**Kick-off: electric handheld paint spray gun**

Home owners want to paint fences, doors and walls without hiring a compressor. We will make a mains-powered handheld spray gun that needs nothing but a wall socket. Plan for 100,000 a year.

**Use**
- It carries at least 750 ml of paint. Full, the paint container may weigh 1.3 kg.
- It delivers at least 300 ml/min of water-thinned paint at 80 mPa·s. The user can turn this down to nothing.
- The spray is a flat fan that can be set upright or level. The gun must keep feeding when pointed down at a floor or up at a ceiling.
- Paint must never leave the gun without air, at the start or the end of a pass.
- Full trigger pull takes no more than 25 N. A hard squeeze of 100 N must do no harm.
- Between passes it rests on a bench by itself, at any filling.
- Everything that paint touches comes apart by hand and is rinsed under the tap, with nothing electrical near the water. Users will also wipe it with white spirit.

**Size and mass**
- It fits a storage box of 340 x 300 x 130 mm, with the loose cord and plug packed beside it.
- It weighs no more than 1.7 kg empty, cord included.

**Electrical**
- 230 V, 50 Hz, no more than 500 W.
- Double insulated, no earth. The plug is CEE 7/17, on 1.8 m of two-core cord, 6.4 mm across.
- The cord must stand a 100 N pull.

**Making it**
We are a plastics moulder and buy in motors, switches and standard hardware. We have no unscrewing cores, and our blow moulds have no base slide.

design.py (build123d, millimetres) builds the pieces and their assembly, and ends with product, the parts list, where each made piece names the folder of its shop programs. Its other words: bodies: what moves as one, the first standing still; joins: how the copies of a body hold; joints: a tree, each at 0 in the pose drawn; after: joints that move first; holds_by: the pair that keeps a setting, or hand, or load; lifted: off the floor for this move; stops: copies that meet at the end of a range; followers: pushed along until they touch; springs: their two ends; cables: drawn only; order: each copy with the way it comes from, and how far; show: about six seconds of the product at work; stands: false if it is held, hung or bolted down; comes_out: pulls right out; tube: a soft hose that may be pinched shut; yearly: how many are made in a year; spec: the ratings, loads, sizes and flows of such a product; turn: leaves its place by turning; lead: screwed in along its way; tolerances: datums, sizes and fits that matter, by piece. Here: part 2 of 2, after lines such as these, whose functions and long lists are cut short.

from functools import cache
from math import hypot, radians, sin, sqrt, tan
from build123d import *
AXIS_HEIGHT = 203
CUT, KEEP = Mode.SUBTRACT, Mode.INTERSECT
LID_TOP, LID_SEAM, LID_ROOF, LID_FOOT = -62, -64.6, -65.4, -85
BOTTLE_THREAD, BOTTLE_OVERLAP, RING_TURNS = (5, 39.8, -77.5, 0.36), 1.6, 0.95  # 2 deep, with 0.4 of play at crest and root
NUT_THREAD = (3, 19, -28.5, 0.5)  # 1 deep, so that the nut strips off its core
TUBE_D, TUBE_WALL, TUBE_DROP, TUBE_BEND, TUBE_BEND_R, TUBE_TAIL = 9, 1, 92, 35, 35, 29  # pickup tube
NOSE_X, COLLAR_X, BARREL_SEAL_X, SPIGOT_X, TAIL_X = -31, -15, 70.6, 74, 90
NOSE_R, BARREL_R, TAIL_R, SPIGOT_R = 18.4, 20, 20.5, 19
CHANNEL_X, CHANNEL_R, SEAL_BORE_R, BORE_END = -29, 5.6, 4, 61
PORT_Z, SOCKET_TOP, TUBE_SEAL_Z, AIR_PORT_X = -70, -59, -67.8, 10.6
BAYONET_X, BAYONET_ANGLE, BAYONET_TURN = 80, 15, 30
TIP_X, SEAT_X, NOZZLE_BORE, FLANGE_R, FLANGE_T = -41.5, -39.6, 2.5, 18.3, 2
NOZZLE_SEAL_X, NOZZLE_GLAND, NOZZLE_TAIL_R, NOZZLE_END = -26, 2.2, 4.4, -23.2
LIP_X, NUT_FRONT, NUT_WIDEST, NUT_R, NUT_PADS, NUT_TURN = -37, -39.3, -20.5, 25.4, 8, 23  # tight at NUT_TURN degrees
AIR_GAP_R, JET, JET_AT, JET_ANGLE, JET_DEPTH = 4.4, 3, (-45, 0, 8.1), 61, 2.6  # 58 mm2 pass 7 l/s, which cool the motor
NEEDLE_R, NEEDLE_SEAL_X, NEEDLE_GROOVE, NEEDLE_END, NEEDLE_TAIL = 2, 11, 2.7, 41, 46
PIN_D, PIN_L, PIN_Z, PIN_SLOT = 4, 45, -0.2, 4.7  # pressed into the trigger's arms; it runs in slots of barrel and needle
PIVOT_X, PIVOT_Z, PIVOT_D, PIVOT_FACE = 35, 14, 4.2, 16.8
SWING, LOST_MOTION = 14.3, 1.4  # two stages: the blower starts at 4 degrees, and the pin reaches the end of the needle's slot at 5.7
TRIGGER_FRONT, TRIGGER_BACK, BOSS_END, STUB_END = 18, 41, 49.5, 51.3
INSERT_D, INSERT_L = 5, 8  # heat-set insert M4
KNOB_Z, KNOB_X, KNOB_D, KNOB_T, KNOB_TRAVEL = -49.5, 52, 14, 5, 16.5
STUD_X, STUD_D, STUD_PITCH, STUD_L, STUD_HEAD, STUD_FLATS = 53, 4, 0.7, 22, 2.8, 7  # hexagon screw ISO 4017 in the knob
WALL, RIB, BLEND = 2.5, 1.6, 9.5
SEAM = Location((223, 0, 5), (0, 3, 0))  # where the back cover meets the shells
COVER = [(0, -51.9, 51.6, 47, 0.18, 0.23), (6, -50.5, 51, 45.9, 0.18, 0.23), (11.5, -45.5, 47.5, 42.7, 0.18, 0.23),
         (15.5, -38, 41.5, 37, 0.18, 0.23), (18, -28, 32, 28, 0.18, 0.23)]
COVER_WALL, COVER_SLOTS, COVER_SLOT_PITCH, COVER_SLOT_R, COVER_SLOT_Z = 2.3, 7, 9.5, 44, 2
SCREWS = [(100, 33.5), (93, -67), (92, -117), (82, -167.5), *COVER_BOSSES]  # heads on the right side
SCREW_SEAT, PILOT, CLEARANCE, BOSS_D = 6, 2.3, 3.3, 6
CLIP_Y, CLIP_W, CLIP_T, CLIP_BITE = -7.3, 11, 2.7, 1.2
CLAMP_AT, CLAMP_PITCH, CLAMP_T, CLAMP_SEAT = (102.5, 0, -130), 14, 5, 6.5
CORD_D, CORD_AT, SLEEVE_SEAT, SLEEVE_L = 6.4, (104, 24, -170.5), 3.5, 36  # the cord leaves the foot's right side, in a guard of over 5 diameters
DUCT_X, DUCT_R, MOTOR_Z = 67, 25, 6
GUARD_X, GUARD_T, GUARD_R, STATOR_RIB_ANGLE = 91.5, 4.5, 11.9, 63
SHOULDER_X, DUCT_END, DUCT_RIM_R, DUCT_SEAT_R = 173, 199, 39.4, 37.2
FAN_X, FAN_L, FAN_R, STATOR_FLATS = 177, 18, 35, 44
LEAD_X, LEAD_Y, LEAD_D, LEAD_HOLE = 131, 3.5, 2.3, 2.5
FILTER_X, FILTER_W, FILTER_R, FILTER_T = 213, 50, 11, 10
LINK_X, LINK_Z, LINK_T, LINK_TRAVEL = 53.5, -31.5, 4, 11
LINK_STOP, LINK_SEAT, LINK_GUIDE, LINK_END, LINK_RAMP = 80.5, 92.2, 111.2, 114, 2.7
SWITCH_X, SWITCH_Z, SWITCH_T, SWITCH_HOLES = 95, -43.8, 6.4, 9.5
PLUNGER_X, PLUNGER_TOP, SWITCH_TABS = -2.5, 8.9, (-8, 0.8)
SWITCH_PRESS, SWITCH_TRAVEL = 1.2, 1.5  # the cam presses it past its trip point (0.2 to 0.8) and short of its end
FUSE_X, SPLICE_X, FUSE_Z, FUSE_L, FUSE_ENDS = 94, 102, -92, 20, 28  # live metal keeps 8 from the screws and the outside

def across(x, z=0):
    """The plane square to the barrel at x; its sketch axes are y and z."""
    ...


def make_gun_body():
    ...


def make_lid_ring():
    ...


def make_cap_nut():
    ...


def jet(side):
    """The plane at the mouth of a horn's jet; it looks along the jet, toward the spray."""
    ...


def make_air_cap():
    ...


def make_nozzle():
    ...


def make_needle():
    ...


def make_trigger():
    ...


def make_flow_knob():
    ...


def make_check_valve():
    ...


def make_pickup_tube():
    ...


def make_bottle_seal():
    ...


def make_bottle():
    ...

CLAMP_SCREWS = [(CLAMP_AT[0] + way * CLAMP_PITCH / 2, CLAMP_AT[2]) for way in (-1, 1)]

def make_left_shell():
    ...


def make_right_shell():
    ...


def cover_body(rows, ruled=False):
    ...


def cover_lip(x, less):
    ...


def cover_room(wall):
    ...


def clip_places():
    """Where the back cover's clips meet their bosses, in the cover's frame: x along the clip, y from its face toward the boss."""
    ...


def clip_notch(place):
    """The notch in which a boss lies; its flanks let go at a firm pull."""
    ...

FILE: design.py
def make_back_cover():
    outside = cover_body(COVER)
    with BuildPart() as cover:
        add([outside, cover_body([cover_lip(-2, WALL + 0.55), cover_lip(1, WALL + 0.45)], True)])
        add(cover_room(COVER_WALL), mode=CUT)
        with BuildSketch(across(COVER[-1][0] + 1, COVER_SLOT_Z)):  # air inlet
            for row in GridLocations(0, COVER_SLOT_PITCH, 1, COVER_SLOTS).local_locations:
                length = sqrt(COVER_SLOT_R ** 2 - row.position.Y ** 2) - 4
                with Locations(row), GridLocations(length + 8, 0, 2, 1):
                    SlotOverall(length, 4.4)
        extrude(amount=-12, taper=1, mode=CUT)
        with BuildSketch(across(COVER[-1][0] - 1, COVER_SLOT_Z)):  # cross that holds the filter in
            Rectangle(RIB + 0.2, FILTER_W - 12)
            with Locations((0, COVER_SLOT_PITCH / 2)):
                Rectangle(FILTER_W - 10, RIB + 0.2)
        extrude(amount=-COVER[-1][0] + 0.6, taper=0.6)
        for place in clip_places():  # two clips: a hand pulls the cover off to change the filter
            with BuildSketch(place * Location((-6.5, -CLIP_T / 2, 0), (0, 90, 0))):
                Rectangle(CLIP_W, CLIP_T)
            clip = extrude(amount=36, taper=-0.5, mode=Mode.PRIVATE)
            add(clip & (Solid.make_box(30, 100, 120, Plane((-30, -50, -60))) + Pos(-1, 0, 0) * outside))
            add(clip_notch(place), mode=CUT)
            with BuildSketch(place):  # lead-in
                Polygon((-7, -1.5), (-2.8, 0.3), (-7, 0.3), align=None)
            extrude(amount=CLIP_W, both=True, mode=CUT)
    return cover.part


def duct_body(stations):
    """A ruled body through circles (x, radius, height of the centre)."""
    return Solid.make_loft([Wire.make_circle(r, across(x, z)) for x, r, z in stations], True)


def bayonet_lugs():
    with BuildSketch() as lugs:
        with PolarLocations(SPIGOT_R - 0.5, 2, BAYONET_ANGLE):
            Rectangle(3, 5)
    return lugs.sketch


def make_air_duct():
    with BuildPart() as room:
        add(duct_body([(BAYONET_X + 3, 22.8, 0), (100, 23.1, 0), (128, 29.8, MOTOR_Z), (SHOULDER_X + 2, 30.4, MOTOR_Z)]))
        with BuildSketch(across(SHOULDER_X + 2, MOTOR_Z)):
            Circle(DUCT_SEAT_R - 0.08)
        extrude(amount=DUCT_END - SHOULDER_X - 2, taper=-0.7)
        with BuildSketch():  # relief behind the socket, for an even wall
            Polygon((SPIGOT_X + 2.7, 21), (SPIGOT_X + 2.7, 22.7), (BAYONET_X + 3, 22.8), (BAYONET_X + 3, 20.9), align=None)
        revolve(axis=Axis.X)
        with BuildSketch(across(160, MOTOR_Z)):  # ribs on the stator's flats
            tip = (STATOR_FLATS / 2 + 0.65) / sin(radians(STATOR_RIB_ANGLE))
            with PolarLocations(tip + 6, 2, STATOR_RIB_ANGLE):
                Rectangle(12, 1.3)
            mirror(about=Plane.YZ)
        extrude(amount=-85, taper=-0.55, mode=CUT)
        with BuildSketch(across(GUARD_X + GUARD_T)):  # a cross and a ring keep fingers from the motor when the front unit is off
            Rectangle(RIB - 0.1, 60)
            Rectangle(60, RIB - 0.1)
        extrude(amount=-20, taper=-0.55, mode=CUT)
        with BuildSketch():
            Polygon((GUARD_X, GUARD_R - RIB), (GUARD_X, GUARD_R), (GUARD_X + GUARD_T, GUARD_R - 0.1), (GUARD_X + GUARD_T, GUARD_R - RIB + 0.1), align=None)
        revolve(axis=Axis.X, mode=CUT)
    with BuildPart() as duct:
        add(duct_body([(DUCT_X, DUCT_R - 0.2, 0), (99.5, DUCT_R + 0.1, 0), (127.5, 31.8, MOTOR_Z), (SHOULDER_X, 32.5, MOTOR_Z)]))
        with BuildSketch(across(SHOULDER_X, MOTOR_Z)):
            Circle(DUCT_RIM_R - 0.25)
        extrude(amount=DUCT_END - SHOULDER_X, taper=-0.55)
        with BuildSketch(across(SHOULDER_X, MOTOR_Z + 34.5)):  # key against turning
            Rectangle(2.4, 7)
        extrude(amount=-12, taper=1)
        add(room.part, mode=CUT)
        with BuildSketch():  # socket of the barrel, with the O-ring's seat
            Polygon((DUCT_X, 0), (DUCT_X, TAIL_R + 0.7), (DUCT_X + 1, TAIL_R + 0.23), (SPIGOT_X + 0.5, TAIL_R + 0.12), (SPIGOT_X + 0.5, SPIGOT_R + 0.25),
                    (BAYONET_X + 3, SPIGOT_R + 0.15), (GUARD_X, SPIGOT_R - 0.35), (GUARD_X, 0), align=None)
        revolve(axis=Axis.X, mode=CUT)
        extrude(across(BAYONET_X) * bayonet_lugs(), 3)
        with Locations((LEAD_X, LEAD_Y, -25), (LEAD_X, -LEAD_Y, -25)):  # the motor's flying leads are threaded through before it goes in
            Cylinder(LEAD_HOLE / 2, 6, mode=CUT)
    return duct.part


def make_motor_cushion():
    front, back, band = FAN_X - 1.8, FAN_X + FAN_L + 1.8, FAN_R + 1.7
    with BuildPart() as cushion:  # drawn free: duct and cover squeeze only its beads and ribs, which have room to spread
        with BuildSketch():
            Polygon((front, 33.2), (front, band), (back, band), (back, 30), (FAN_X + FAN_L, 30),
                    (FAN_X + FAN_L, FAN_R), (FAN_X, FAN_R), (FAN_X, 33.2), align=None)
            with Locations((FAN_X + 1, band - 0.25)):  # seals against the duct's bore
                Circle(1.2)
            with Locations((front + 0.3, 34.3), (back - 0.3, 32.8)):  # hold the motor along its axis
                Circle(0.8)
        revolve(axis=Axis.X)
        with BuildSketch(across(FAN_X + 1)):  # ribs centre the motor
            with PolarLocations(band, 8):
                Circle(0.9)
        extrude(amount=FAN_L - 1)
    return cushion.part


def make_blower_cover():
    with BuildPart() as cover:
        with BuildSketch():  # plate, spigot and the ring that presses the cushion
            Polygon((DUCT_END + 2, 0), (DUCT_END + 2, DUCT_RIM_R), (DUCT_END, DUCT_RIM_R), (DUCT_END, DUCT_SEAT_R - 0.2), (DUCT_END - 1.5, DUCT_SEAT_R - 0.2),
                    (DUCT_END - 2, DUCT_SEAT_R - 0.6), (DUCT_END - 2, 35.6), (DUCT_END, 35.5), (DUCT_END, 33.7), (DUCT_END - 2, 33.6),
                    (DUCT_END - 2, 32), (DUCT_END, 31.9), (DUCT_END, 0), align=None)
        revolve(axis=Axis.X)
        with BuildSketch(across(DUCT_END + 2)):
            RectangleRounded(FILTER_W + 4, FILTER_W + 4, FILTER_R + 2)
        extrude(amount=FILTER_X + FILTER_T - 1.5 - DUCT_END - 2, taper=0.8)
        with BuildSketch(across(DUCT_END + 2, 32)):  # key against turning
            Rectangle(2.4, 12)
        extrude(amount=4, taper=1)
        with BuildSketch(across(DUCT_END)):  # plenum in front of the grille
            RectangleRounded(FILTER_W, FILTER_W, FILTER_R)
        extrude(amount=FILTER_X - 2 - DUCT_END, taper=0.8, mode=CUT)
        with BuildSketch(across(FILTER_X)):  # pocket of the filter
            RectangleRounded(FILTER_W - 0.4, FILTER_W - 0.4, FILTER_R - 0.2)
        extrude(amount=FILTER_T, taper=-0.8, mode=CUT)
        with BuildSketch(across(FILTER_X - 2)):  # grille
            with GridLocations(21, 6, 2, 7):
                SlotOverall(18, 3.6)
        extrude(amount=2, mode=CUT)
    return cover.part


def make_air_filter():
    with BuildPart() as sponge:
        with BuildSketch():
            RectangleRounded(FILTER_W, FILTER_W, FILTER_R)
        extrude(amount=FILTER_T)
    return sponge.part


def make_switch_link():
    cam = SWITCH_Z + PLUNGER_TOP - SWITCH_PRESS - LINK_Z
    with BuildPart() as link:
        with BuildSketch(Plane.XZ):  # shaft, stop shoulder, cam and its ramp
            Polygon((LINK_X + 2, -3), (LINK_STOP, -3), (LINK_STOP, cam), (LINK_SEAT - LINK_RAMP, cam), (LINK_SEAT, -3.05),
                    (LINK_SEAT, 4.2), (LINK_STOP, 4.2), (LINK_STOP, 3), (LINK_X + 2, 3), align=None)
        extrude(amount=LINK_T / 2, both=True)
        with BuildSketch(Plane.XZ):  # head
            with Locations((LINK_X + 1.5, 1)):
                RectangleRounded(3, 10.2, 1)
        extrude(amount=5, both=True, taper=1)
        with BuildSketch():  # rod in the spring; its root keeps the spring off the switch
            rod = LINK_T / 2 - 0.2
            Polygon((LINK_SEAT, 0), (LINK_SEAT, 2.25), (LINK_SEAT + 2, 2.25), (LINK_SEAT + 3, rod), (LINK_END, rod), (LINK_END, 0), align=None)
        revolve(axis=Axis.X)
    return link.part


def make_cord_clamp():
    with BuildPart() as clamp:
        with BuildSketch():
            SlotCenterToCenter(CLAMP_PITCH, 7)
        extrude(amount=CLAMP_T, taper=1)
        with Locations((0, 0, -0.6)):  # squeezes the cord to 5.2
            Cylinder(CORD_D / 2, 8, rotation=(90, 0, 0), mode=CUT)
        with GridLocations(CLAMP_PITCH, 0, 2, 1):  # the collars keep the screws' tips off the shell's wall
            Cone(3.2, 3.1, CLAMP_SEAT, align=(Align.CENTER, Align.CENTER, Align.MIN))
            Cone(1.7, 1.6, CLAMP_SEAT, align=(Align.CENTER, Align.CENTER, Align.MIN), mode=CUT)
    return clamp.part

def make_cord_sleeve():
    bore = CORD_D / 2 + 0.1
    with BuildPart() as sleeve:
        with BuildSketch():
            Polygon((-6, bore + 0.4), (-6, 4.8), (-SLEEVE_SEAT, 5.9), (-SLEEVE_SEAT, 5.1), (0, 5.1), (0, 6.5),
                    (2, 6.5), (2.5, 6.1), (SLEEVE_L, 4.4), (SLEEVE_L, bore), align=None)
            with Locations(*[(8 + 4 * k, 6.3 - 0.15 * k) for k in range(6)]):  # grooves spread the bend along the guard
                RectangleRounded(1.8, 2.4, 0.5, mode=CUT)
        revolve(axis=Axis.X)
    return sleeve.part


# ---------------------------------------------------------------- springs and bought parts

SPRINGS = {  # wire, outside, active coils, free length, fitted length
    "Needle spring": (0.9, 6.2, 12, 26, BORE_END - NEEDLE_END),
    "Knob spring": (0.9, 12.8, 4, 29, KNOB_X - TRIGGER_BACK),
    "Link spring": (0.5, 5.8, 10, 24, LINK_GUIDE - LINK_SEAT)}


def spring(name):
    wire, outside, _, _, fitted = SPRINGS[name]
    with BuildPart() as coil:
        with BuildSketch():
            Circle(outside / 2)
            Circle(outside / 2 - wire, mode=CUT)
        extrude(amount=fitted)
    return coil.part


def make_needle_spring():
    return spring("Needle spring")


def make_knob_spring():
    return spring("Knob spring")


def make_link_spring():
    return spring("Link spring")


def make_o_ring(bore, cord):
    return Torus((bore + cord) / 2, cord / 2)


def make_cross_pin():
    with BuildPart() as pin:
        Cylinder(PIN_D / 2, PIN_L, align=(Align.CENTER, Align.CENTER, Align.MIN))
        chamfer(pin.edges().filter_by(GeomType.CIRCLE), 0.3)
    return pin.part


def make_knob_screw():
    with BuildPart() as screw:
        Cylinder(STUD_D / 2, STUD_L, align=(Align.CENTER, Align.CENTER, Align.MAX))
        chamfer(screw.edges().sort_by(Axis.Z)[0], 0.45)
        with BuildSketch():
            RegularPolygon(STUD_FLATS / 2, 6, major_radius=False)
        extrude(amount=STUD_HEAD)
    return screw.part


def make_knob_insert():
    with BuildPart() as insert:  # drawn at the diameter of its knurl
        with BuildSketch():
            Circle(INSERT_D / 2)
            Circle(STUD_D / 2, mode=CUT)
        extrude(amount=-INSERT_L)
    return insert.part


def make_fuse():
    with BuildPart() as fuse:  # cartridge 5 x 20, with a crimp sleeve on each lead
        Cylinder(2.6, FUSE_L)
        Cylinder(1.2, FUSE_ENDS)
    return fuse.part


def make_neutral_splice():
    with BuildPart() as splice:  # crimp barrel in a sleeve, whose ends are shrunk onto the wires
        Cylinder(2.2, FUSE_L)
        Cylinder(1.3, FUSE_ENDS - 2)
    return splice.part


def make_screw():
    with BuildPart() as screw:  # tapping screw 2.9 x 16
        with BuildSketch(Plane.XZ):
            Polygon((0, -16), (0.3, -16), (1.45, -13.7), (1.45, 0), (2.75, 0), (2.75, 1.4), (1.8, 2.4), (0, 2.4), align=None)
        revolve(axis=Axis.Z)
        with BuildSketch(Plane.XY.offset(2.4)):
            Rectangle(3, 0.7)
            Rectangle(0.7, 3)
        extrude(amount=-1.4, mode=CUT)
    return screw.part


def make_blower_motor():
    with BuildPart() as motor:
        with BuildSketch():  # fan casing with its inlet eye
            Polygon((FAN_X, 0), (FAN_X, FAN_R), (FAN_X + FAN_L, FAN_R), (FAN_X + FAN_L, 12), (FAN_X + FAN_L - 1, 12),
                    (FAN_X + FAN_L - 1, FAN_R - 1), (FAN_X + 2, FAN_R - 1), (FAN_X + 2, 0), align=None)
        revolve(axis=Axis.X)
        with BuildSketch(across(FAN_X)):  # diffuser outlets
            with PolarLocations(24, 6, 30):
                SlotOverall(17, 10, rotation=90)
        extrude(amount=2, mode=CUT)
        with BuildSketch(across(136)):  # stator
            Circle(26)
            Rectangle(60, STATOR_FLATS, mode=KEEP)
        extrude(amount=26)
        with BuildSketch():  # bearing bridges
            Polygon((118, -10), (126, -21), (FAN_X, -21), (FAN_X, 21), (126, 21), (118, 10), align=None)
        extrude(amount=7, both=True)
        with Locations((128, 0, 0)):  # brush holders
            Box(7, 10, 36)
        with Locations((LEAD_X, LEAD_Y, -19.5), (LEAD_X, -LEAD_Y, -19.5)):  # terminals
            Box(0.8, 2, 7)
        with BuildSketch():
            Polygon((120, 0), (120, 3.05), (124, 3.05), (124, 8.5), (133, 8.5), (133, 14.5), (170, 14.5), (170, 3.05),
                    (FAN_X + 2, 3.05), (FAN_X + 2, 0), align=None)
        revolve(axis=Axis.X, mode=CUT)
    return motor.part


def make_blower_rotor():
    with BuildPart() as rotor:
        with BuildSketch():  # shaft, commutator, armature and the impeller's disc
            Polygon((120.1, 0), (120.1, 3), (124.1, 3), (124.1, 8), (134, 8), (134, 14), (166, 14), (169.9, 8), (169.9, 3), (FAN_X + 5, 3),
                    (FAN_X + 5, 30), (FAN_X + 6, 30), (FAN_X + 6, 4), (FAN_X + 11, 4), (FAN_X + 11, 0), align=None)
        revolve(axis=Axis.X)
        with BuildSketch(across(FAN_X + 6)):
            with PolarLocations(20, 9):
                Rectangle(18, 0.8, rotation=35)
        extrude(amount=9.5)
    return rotor.part


def make_switch_case():
    with BuildPart() as case:  # subminiature microswitch of the V4 pattern: holes 2.35 at 9.5
        with Locations((0, 0, 2.2)):
            Box(19.8, SWITCH_T, 10.2)
        with GridLocations(SWITCH_HOLES, 0, 2, 1):
            Cylinder(2.35 / 2, SWITCH_T, rotation=(90, 0, 0), mode=CUT)
        with Locations((PLUNGER_X, 0, 5.1)):
            Cylinder(1.03, 5, mode=CUT)
    return case.part


def make_switch_plunger():
    with BuildPart() as plunger:
        with Locations((PLUNGER_X, 0, PLUNGER_TOP - 2.4)):
            Cylinder(1, 4.8)
        fillet(plunger.edges().sort_by(Axis.Z)[-1], 0.4)
    return plunger.part


def make_switch_terminals():
    with BuildPart() as tabs:
        with Locations(*[(x, 0, -6.65) for x in SWITCH_TABS]):
            Box(0.5, 2.8, 7.5)
    return tabs.part


def make_mains_plug():
    with BuildPart() as plug:  # CEE 7/17: pins 4.8 at 19 centres
        with BuildSketch():
            Circle(18.4)
            with GridLocations(36.8, 0, 2, 1):
                Rectangle(5, 5.4, mode=CUT)
            with GridLocations(0, 34, 1, 2):
                Rectangle(7.5, 20, mode=CUT)
        extrude(amount=17.5)
        with Locations((0, 0, 19.5)):
            Cylinder(19.25, 4)
        with BuildSketch(Plane.XY.offset(21.5)):
            Circle(19.25)
        with BuildSketch(Plane.XY.offset(38)):
            RectangleRounded(22, 15, 6)
        loft()
        with Locations((0, 0, 50)):
            Cone(6.2, 4.4, 24)
    return plug.part


def make_plug_pins():
    with BuildPart() as pins:
        with GridLocations(19, 0, 2, 1):
            Cylinder(2.4, 19, align=(Align.CENTER, Align.CENTER, Align.MAX))
        fillet(pins.edges().group_by(Axis.Z)[0], 1.7)
    return pins.part


GUN = Pos(0, 0, AXIS_HEIGHT)
TO_X, TO_Y = Rot(0, 90, 0), Rot(-90, 0, 0)  # lay a piece's z along x or along y
MOTOR = GUN * Pos(0, 0, MOTOR_Z)
KNOB = GUN * Pos(STUD_X, 0, KNOB_Z) * TO_X
SWITCH = GUN * Pos(SWITCH_X, 0, SWITCH_Z)
PLUG = Pos(126, 62, 19.25) * Rot(0, 0, 165) * Rot(90, 0, 0)

if __name__ == "__main__":
    screw = make_screw()
    assembly = Compound(children=[
        GUN * make_gun_body(),  # Gun body-1
        GUN * make_lid_ring(),  # Lid ring-1
        GUN * Rot(NUT_TURN, 0, 0) * make_cap_nut(),  # Cap nut-1
        GUN * make_air_cap(),  # Air cap-1
        GUN * make_nozzle(),  # Nozzle-1
        GUN * Pos(NOZZLE_SEAL_X, 0, 0) * TO_X * make_o_ring(8.5, 1.5),  # Nozzle seal-1
        GUN * make_needle(),  # Needle-1
        GUN * Pos(NEEDLE_SEAL_X, 0, 0) * TO_X * make_o_ring(4.5, 2),  # Needle seal-1
        GUN * Pos(NEEDLE_END, 0, 0) * TO_X * make_needle_spring(),  # Needle spring-1
        GUN * Pos(PIVOT_X, -PIN_L / 2, PIN_Z) * TO_Y * make_cross_pin(),  # Cross pin-1
        GUN * make_trigger(),  # Trigger-1
        GUN * Pos(BOSS_END, 0, KNOB_Z) * TO_X * make_knob_insert(),  # Knob insert-1
        KNOB * make_flow_knob(),  # Flow knob-1
        KNOB * make_knob_screw(),  # Knob screw-1
        GUN * Pos(TRIGGER_BACK, 0, KNOB_Z) * TO_X * make_knob_spring(),  # Knob spring-1
        GUN * Pos(AIR_PORT_X, 0, PORT_Z) * make_check_valve(),  # Check valve-1
        GUN * Pos(0, 0, SOCKET_TOP) * make_pickup_tube(),  # Pickup tube-1
        GUN * Pos(0, 0, TUBE_SEAL_Z) * make_o_ring(TUBE_D, 1.5),  # Tube seal-1
        GUN * Pos(0, 0, LID_ROOF) * make_bottle_seal(),  # Bottle seal-1
        Pos(0, 0, 0) * make_bottle(),  # Bottle-1
        GUN * Pos(BARREL_SEAL_X, 0, 0) * TO_X * make_o_ring(37, 2),  # Barrel seal-1
        GUN * make_air_duct(),  # Air duct-1
        MOTOR * make_blower_motor(),  # Blower motor-1
        MOTOR * make_blower_rotor(),  # Blower rotor-1
        MOTOR * make_motor_cushion(),  # Motor cushion-1
        MOTOR * make_blower_cover(),  # Blower cover-1
        MOTOR * Pos(FILTER_X, 0, 0) * TO_X * make_air_filter(),  # Air filter-1
        GUN * SEAM * make_back_cover(),  # Back cover-1
        GUN * make_left_shell(),  # Left shell-1
        GUN * make_right_shell(),  # Right shell-1
        GUN * Pos(0, 0, LINK_Z) * make_switch_link(),  # Switch link-1
        GUN * Pos(LINK_SEAT, 0, LINK_Z) * TO_X * make_link_spring(),  # Link spring-1
        SWITCH * make_switch_case(),  # Switch case-1
        SWITCH * make_switch_plunger(),  # Switch plunger-1
        SWITCH * make_switch_terminals(),  # Switch terminals-1
        GUN * Pos(FUSE_X, 0, FUSE_Z) * make_fuse(),  # Fuse-1
        GUN * Pos(SPLICE_X, 0, FUSE_Z) * make_neutral_splice(),  # Neutral splice-1
        GUN * Pos(CLAMP_AT) * TO_Y * make_cord_clamp(),  # Cord clamp-1
        GUN * Pos(CORD_AT) * Rot(0, 0, 90) * make_cord_sleeve(),  # Cord sleeve-1
        *[GUN * Pos(x, SCREW_SEAT, z) * TO_Y * screw for x, z in SCREWS],  # Screw
        *[GUN * Pos(x, CLAMP_SEAT, z) * TO_Y * screw for x, z in CLAMP_SCREWS],  # Screw
        PLUG * make_mains_plug(),  # Mains plug-1
        PLUG * make_plug_pins(),  # Plug pins-1
    ])


def at(x, y, z):
    """A point of the gun, above the floor."""
    return [x, y, z + AXIS_HEIGHT]


def made(name, material, finish, **more):
    return {name: {"folder": name.lower().replace(" ", "_"), "material": material, "finish": finish, **more}}


def wire(d, colour, *points):
    return {"d": d, "finish": colour + " plastic", "through": [["frame", at(*p), list(way)] for p, way in points]}


def put(*copies, way, travel, **more):
    return {"put": list(copies), "from": way, "travel": travel, **more}


X, Y, UP, FRONT, LEFT, DOWN = [1, 0, 0], [0, 1, 0], [0, 0, 1], [-1, 0, 0], [0, -1, 0], [0, 0, -1]
WHITE, GREY, SPRING_WIRE = "#f6f6f6 plastic", "#9c9c9c plastic", "stainless spring steel 301"
BLOWER = "blower motor 230 V 400 W, universal, fan casing 70, with flying leads, thermal fuse and suppression capacitor"
MICROSWITCH = "microswitch 10 A 250 V, normally open, two push-on tabs, case 20 x 10 x 6.4, trips at 8.4 +-0.3, plunger may go flush"
CORD = "mains plug CEE 7/17, 10 A 250 V, moulded on 1.8 m of cord 2 x 0.75 mm2"
AIR_BAR = 0.2
LIFT, KNOB_OUT = round((PIVOT_Z - PIN_Z) * sin(radians(SWING)) - LOST_MOTION, 2), round(360 * KNOB_TRAVEL / STUD_PITCH)
TAB_Z, CORD_END = SWITCH_Z - 10.4, (CLAMP_AT[0], 0, CLAMP_AT[2] + 7)

product = {
    "name": "Electric handheld paint spray gun",
    "yearly": 100000,
    "pieces": {
        **made("Gun body", "PP", GREY), **made("Lid ring", "PP", GREY),
        **made("Cap nut", "PP", WHITE), **made("Air cap", "acetal (POM)", WHITE),
        **made("Nozzle", "acetal (POM)", WHITE), **made("Needle", "acetal (POM)", WHITE),
        **made("Trigger", "acetal (POM)", GREY), **made("Flow knob", "acetal (POM)", WHITE),
        **made("Check valve", "rubber FKM", "black rubber"), **made("Pickup tube", "HDPE", WHITE),
        **made("Bottle", "HDPE", "#efefef plastic"),
        **made("Bottle seal", "foam", "white foam"),  # closed-cell polyethylene foam
        **made("Air filter", "foam", "dark grey foam"),  # open-cell polyurethane foam
        **made("Air duct", "PA6-GF30 V0", "#666666 plastic"), **made("Motor cushion", "rubber EPDM", "black rubber"),
        **made("Blower cover", "PA6-GF30 V0", "#666666 plastic"),
        **made("Back cover", "ABS V0", "#c4c4c4 plastic"), **made("Left shell", "ABS V0", WHITE), **made("Right shell", "ABS V0", WHITE),
        **made("Switch link", "PA6", "#dedede plastic"), **made("Cord clamp", "PA6", WHITE), **made("Cord sleeve", "TPE", "#dedede plastic"),
        **made("Needle spring", SPRING_WIRE, "stainless steel"), **made("Knob spring", SPRING_WIRE, "stainless steel"),
        **made("Link spring", SPRING_WIRE, "stainless steel"),
        "Nozzle seal": {"bought": "ORING 8.5x1.5", "material": "rubber FKM"},
        "Tube seal": {"bought": "ORING 9x1.5", "material": "rubber FKM"},
        "Needle seal": {"bought": "ORING 4.5x2", "material": "rubber FKM"},
        "Barrel seal": {"bought": "ORING 37x2", "material": "rubber NBR"},
        "Cross pin": {"bought": "ISO2338 4x45", "material": "stainless steel 304", "finish": "stainless steel"},
        "Knob screw": {"bought": "ISO4017 M4x22", "material": "stainless steel 304", "finish": "stainless steel"},
        "Knob insert": {"bought": "INSERT M4x8"},
        "Screw": {"bought": "TAPPING 2.9x16"},
        "Blower motor": {"bought": BLOWER, "material": "steel", "finish": "zinc steel", "grams": 360},  # with copper windings and brush holders of plastic
        "Blower rotor": {"bought": BLOWER, "material": "steel", "finish": "aluminium", "grams": 190},  # with copper windings and an aluminium impeller
        "Switch case": {"bought": MICROSWITCH, "material": "pbt", "finish": "black plastic", "grams": 1.3},
        "Switch plunger": {"bought": MICROSWITCH, "material": "pbt", "finish": "red plastic", "grams": 0.02},
        "Switch terminals": {"bought": MICROSWITCH, "material": "brass", "finish": "silver-plated", "grams": 0.19},
        "Fuse": {"bought": "fuse T 3.15 A 250 V, 5 x 20, with leads", "material": "ceramic", "finish": "white ceramic", "grams": 1.3},
        "Neutral splice": {"bought": "crimp butt connector 0.5 to 1.5 mm2, 15 A 600 V, in a heat-shrink sleeve", "material": "copper", "finish": "red plastic", "grams": 0.8},
        "Mains plug": {"bought": CORD, "material": "pvc", "finish": "#dedede plastic", "grams": 128},  # the mass counts the cord
        "Plug pins": {"bought": CORD, "material": "brass, nickel plated", "finish": "nickel", "grams": 5.8}},
    "bodies": {
        "frame": ["Gun body-1"], "trigger": ["Trigger-1", "Knob insert-1", "Cross pin-1"], "knob": ["Flow knob-1", "Knob screw-1"],
        "needle": ["Needle-1", "Needle seal-1"], "link": ["Switch link-1"], "plunger": ["Switch plunger-1"],
        "nut": ["Cap nut-1"], "air cap": ["Air cap-1"], "bottle": ["Bottle-1"], "tube": ["Pickup tube-1"], "rotor": ["Blower rotor-1"]},
    "joins": [
        ["Lid ring-1", "Gun body-1", "weld"], ["Cross pin-1", "Trigger-1", "press"], ["Flow knob-1", "Knob screw-1", "overmould"],
        ["Check valve-1", "Gun body-1", "snap"], ["Air filter-1", "Blower cover-1", "press"], ["Trigger-1", "Gun body-1", "snap"],
        ["Knob insert-1", "Trigger-1", "press"],  # pressed in hot, so that the plastic flows into its knurl
        ["Tube seal-1", "Gun body-1", "press"],  # held by its own squeeze, behind the socket's lip
        ["Back cover-1", "Left shell-1", "snap"],
        ["Gun body-1", "Left shell-1", "snap"]],  # the duct's bayonet carries the pull; the latch stops the twist until a thumb frees it
    "joints": [
        {"name": "trigger", "type": "hinge", "on": "frame", "moves": "trigger", "at": at(PIVOT_X, 0, PIVOT_Z), "axis": LEFT, "range": [0, SWING],
         "holds_by": "hand"},  # the springs of needle and link bring it back; screwing the knob out shortens this range
        {"name": "needle", "type": "slide", "on": "frame", "moves": "needle", "at": at(PIVOT_X, 0, 0), "axis": X, "range": [0, LIFT]},
        {"name": "link", "type": "slide", "on": "frame", "moves": "link", "at": at(LINK_STOP, 0, LINK_Z), "axis": X, "range": [0, LINK_TRAVEL]},
        {"name": "switch", "type": "slide", "on": "frame", "moves": "plunger", "at": at(SWITCH_X + PLUNGER_X, 0, SWITCH_Z + PLUNGER_TOP), "axis": DOWN, "range": [0, SWITCH_TRAVEL]},
        {"name": "flow", "type": "screw", "on": "trigger", "moves": "knob", "at": at(BOSS_END, 0, KNOB_Z), "axis": X, "pitch": STUD_PITCH,
         "range": [0, KNOB_OUT], "holds_by": ["Knob spring-1", "Flow knob-1"]},  # full flow to none in 14 turns, then air alone; from 17 it locks the trigger
        {"name": "nut", "type": "screw", "on": "frame", "moves": "nut", "at": at(NOSE_X, 0, 0), "axis": FRONT, "pitch": NUT_THREAD[0],
         "range": [0, 1440], "comes_out": True},
        {"name": "fan", "type": "hinge", "on": "frame", "moves": "air cap", "at": at(LIP_X, 0, 0), "axis": X, "after": {"nut": 90},
         "holds_by": ["Cap nut-1", "Air cap-1"]},
        {"name": "bottle", "type": "screw", "on": "frame", "moves": "bottle", "at": at(0, 0, LID_FOOT), "axis": DOWN, "pitch": BOTTLE_THREAD[0],
         "range": [0, 900], "comes_out": True, "lifted": True},
        {"name": "tube", "type": "turn-slide", "on": "frame", "moves": "tube", "at": at(0, 0, TUBE_SEAL_Z), "axis": DOWN,
         "range": {"slide": [0, SOCKET_TOP - PORT_Z + 1], "turn": [0, 360]}, "after": {"bottle": 900}, "comes_out": True, "lifted": True,
         "holds_by": ["Tube seal-1", "Pickup tube-1"]},  # turned forward to spray down, back to spray up, and pulled out for washing
        {"name": "blower", "type": "hinge", "on": "frame", "moves": "rotor", "at": at(FAN_X, 0, MOTOR_Z), "axis": X}],
    "stops": [{"joint": "trigger", "at": 0, "between": ["Cross pin-1", "Gun body-1"]},
              {"joint": "trigger", "at": SWING, "between": ["Flow knob-1", "Left shell-1"]},
              {"joint": "flow", "at": 0, "between": ["Flow knob-1", "Trigger-1"]},
              {"joint": "flow", "at": KNOB_OUT, "between": ["Flow knob-1", "Left shell-1"]},
              {"joint": "needle", "at": 0, "between": ["Needle-1", "Nozzle-1"]},
              *[{"joint": "link", "at": end, "between": ["Switch link-1", "Left shell-1"]} for end in (0, LINK_TRAVEL)]],
    "followers": [{"joint": "needle", "between": ["Needle-1", "Cross pin-1"], "toward": -1},
                  {"joint": "link", "between": ["Switch link-1", "Trigger-1"], "toward": -1},
                  {"joint": "switch", "between": ["Switch plunger-1", "Switch link-1"], "toward": -1}],
    "springs": [{"copy": "Needle spring-1", "from": ["needle", at(NEEDLE_END, 0, 0)], "to": ["frame", at(BORE_END, 0, 0)]},
                {"copy": "Knob spring-1", "from": ["trigger", at(TRIGGER_BACK, 0, KNOB_Z)], "to": ["knob", at(KNOB_X, 0, KNOB_Z)]},
                {"copy": "Link spring-1", "from": ["link", at(LINK_SEAT, 0, LINK_Z)], "to": ["frame", at(LINK_GUIDE, 0, LINK_Z)]}],
    "cables": [  # the cord, its live core to the fuse, a lead to the switch, the motor's lead to the switch, the neutral core, and the motor's other lead
        wire(CORD_D, "#dedede", ((GUN.inverse() * PLUG * Pos(0, 0, 62)).position, (0.26, 0.97, 0)), ((159, 162, -190), (1, 0.3, -0.3)),
             ((170, 143, -199), (-0.5, -1, 0)), ((122, 118, -199), (-0.8, -0.6, 0)), ((104, 90, -185), (0, -1, 0.7)),
             (Vector(CORD_AT) + (0, SLEEVE_L, 0), LEFT), (Vector(CORD_AT) - (0, 6, 0), LEFT), ((CLAMP_AT[0], 0, -148), UP), (CORD_END, UP)),
        wire(LEAD_D, "brown", (CORD_END, UP), ((99.5, 0, -113), (-0.4, 0, 1)), ((FUSE_X, 0, FUSE_Z - FUSE_ENDS / 2), UP)),
        wire(LEAD_D, "brown", ((FUSE_X, 0, FUSE_Z + FUSE_ENDS / 2), UP), ((85.5, 0, -68), UP), ((SWITCH_X + SWITCH_TABS[0], 0, TAB_Z), UP)),
        wire(LEAD_D, "black", ((SWITCH_X + SWITCH_TABS[1], 0, TAB_Z), DOWN), ((91, -9, -57), (-1, -0.6, 0.3)), ((86, -10, -44), UP),
             ((LINK_GUIDE, -10, -25.8), X), ((127.5, -6.5, -30.5), (1, 0.8, 0)), ((LEAD_X, -LEAD_Y, -27), UP), ((LEAD_X, -LEAD_Y, MOTOR_Z - 23), UP)),
        wire(LEAD_D, "blue", (CORD_END, UP), ((SPLICE_X, 0, FUSE_Z + 1 - FUSE_ENDS / 2), UP)),
        wire(LEAD_D, "blue", ((SPLICE_X, 0, FUSE_Z - 1 + FUSE_ENDS / 2), UP), ((93, -6, -61), (-1, -0.2, 0.2)), ((83, -6.5, -44), UP), ((95, -6.5, -30), (1, 0, 0.3)),
             ((LINK_GUIDE, -7, -26.4), X), ((127.5, 0.5, -29.5), (0.6, 1, -0.3)), ((LEAD_X, LEAD_Y, -27), UP), ((LEAD_X, LEAD_Y, MOTOR_Z - 23), UP))],
    "order": [
        {"group": "front unit", "steps": [
            {"put": ["Gun body-1"]},
            put("Lid ring-1", way=DOWN, travel=10),
            put("Needle spring-1", way=FRONT, travel=95),
            {"group": "needle", "steps": [{"put": ["Needle-1"]}, put("Needle seal-1", way=FRONT, travel=55)]},
            put("@needle", way=FRONT, travel=80),
            {"group": "trigger", "steps": [
                {"put": ["Trigger-1"]}, put("Knob insert-1", way=X, travel=10), put("Knob spring-1", way=X, travel=15),
                {"group": "knob", "steps": [{"put": ["Knob screw-1"]}, put("Flow knob-1", way=X, travel=10)]},  # moulded on, not pushed on
                put("@knob", way=X, travel=25)]},
            put("@trigger", way=X, travel=70),
            put("Cross pin-1", way=LEFT, travel=50),
            {"group": "nozzle", "steps": [{"put": ["Nozzle-1"]}, put("Nozzle seal-1", way=X, travel=10)]},
            put("@nozzle", way=FRONT, travel=20),
            put("Air cap-1", way=FRONT, travel=15),
            put("Cap nut-1", way=FRONT, travel=36, lead=NUT_THREAD[0], at=at(0, 0, 0)),
            put("Tube seal-1", way=DOWN, travel=25),
            put("Check valve-1", way=DOWN, travel=25),
            put("Bottle seal-1", way=DOWN, travel=25),
            put("Pickup tube-1", way=DOWN, travel=40),
            {"put": ["Bottle-1"], "path": [[0, 0, -20], [0, 0, -120]], "lead": BOTTLE_THREAD[0], "at": at(0, 0, 0)},
            put("Barrel seal-1", way=X, travel=20)]},

        {"group": "rear unit", "steps": [
            {"put": ["Left shell-1"]},
            {"group": "blower", "steps": [
                {"put": ["Air duct-1"]},
                {"group": "motor", "steps": [{"put": ["Blower motor-1", "Blower rotor-1"]}, put("Motor cushion-1", way=X, travel=25)]},
                put("@motor", way=X, travel=85),
                put("Blower cover-1", way=X, travel=10)]},
            put("@blower", way=Y, travel=50),
            put("Switch case-1", "Switch plunger-1", "Switch terminals-1", way=Y, travel=15),
            {"group": "link", "steps": [{"put": ["Switch link-1"]}, put("Link spring-1", way=X, travel=22)]},
            put("@link", way=Y, travel=15),
            put("Fuse-1", "Neutral splice-1", way=Y, travel=15),
            put("Cord clamp-1", way=Y, travel=15),
            put("Screw-7", "Screw-8", way=Y, travel=20),
            {"group": "right shell", "steps": [{"put": ["Right shell-1"]}, put("Cord sleeve-1", way=Y, travel=10)]},
            put("@right shell", way=Y, travel=55),
            put(*[f"Screw-{k}" for k in range(1, 7)], way=Y, travel=50),
            put("Air filter-1", way=X, travel=20),
            put("Back cover-1", way=[1, 0, -0.05], travel=25)]},
        {"put": ["@rear unit"]},
        put("@front unit", way=FRONT, travel=30, turn={"at": at(0, 0, 0), "axis": X, "angle": BAYONET_TURN}),
        # The plug comes on its cord, which is threaded through the sleeve and wired up before the clamp goes on
        put("Mains plug-1", "Plug pins-1", way=X, travel=50)],
    "show": [{"move": {"nut": 90}, "seconds": 0.5}, {"move": {"fan": 90}, "seconds": 0.7}, {"move": {"nut": 0}, "seconds": 0.5},
             {"move": {"trigger": 5.5}, "seconds": 0.4}, {"move": {"trigger": SWING, "blower": 3600}, "seconds": 1.6, "steady": True},
             {"move": {"trigger": 0}, "seconds": 0.5}, {"move": {"flow": 2520}, "seconds": 1},
             {"move": {"trigger": 10}, "seconds": 0.5}, {"move": {"trigger": 0}, "seconds": 0.4}],
    "tolerances": {"Trigger": {"features": [  # the holes are held under size, as only their grip keeps the cross pin in
        {"at": [PIVOT_X, side * (PIN_L / 2 - 1.3), PIN_Z], "size": [-0.07, 0]} for side in (-1, 1)]}},
    "stands": False,  # it is held in the hand
    "spec": {
        "volts": 230, "watts": 400, "grams": 1500, "size": [298, None, 262],
        "work": [{"drive": "trigger", "by": "finger", "out": "needle", "travel": 2}],
        "loads": [{"in": "Bottle-1", "bar": AIR_BAR}, {"on": "Bottle-1", "newtons": 13, "way": DOWN}, {"joint": "trigger", "newtons": 100}],
        "flows": [{"of": "paint", "bar": AIR_BAR, "in": at(-21, 0, -192), "out": at(TIP_X + 0.3, 0, 0), "open": {"trigger": SWING}, "shut": {"trigger": 0}, "bore": 0.8},
                  *[{"of": "air", "bar": AIR_BAR, "in": at(FAN_X - 5, 12, MOTOR_Z + 22), "out": at(*mouth), "bore": 1.2}
                    for mouth in ((TIP_X + 0.5, 0, AIR_GAP_R - 1), jet(0).offset(-0.8).origin, jet(180).offset(-0.8).origin)]]},
}
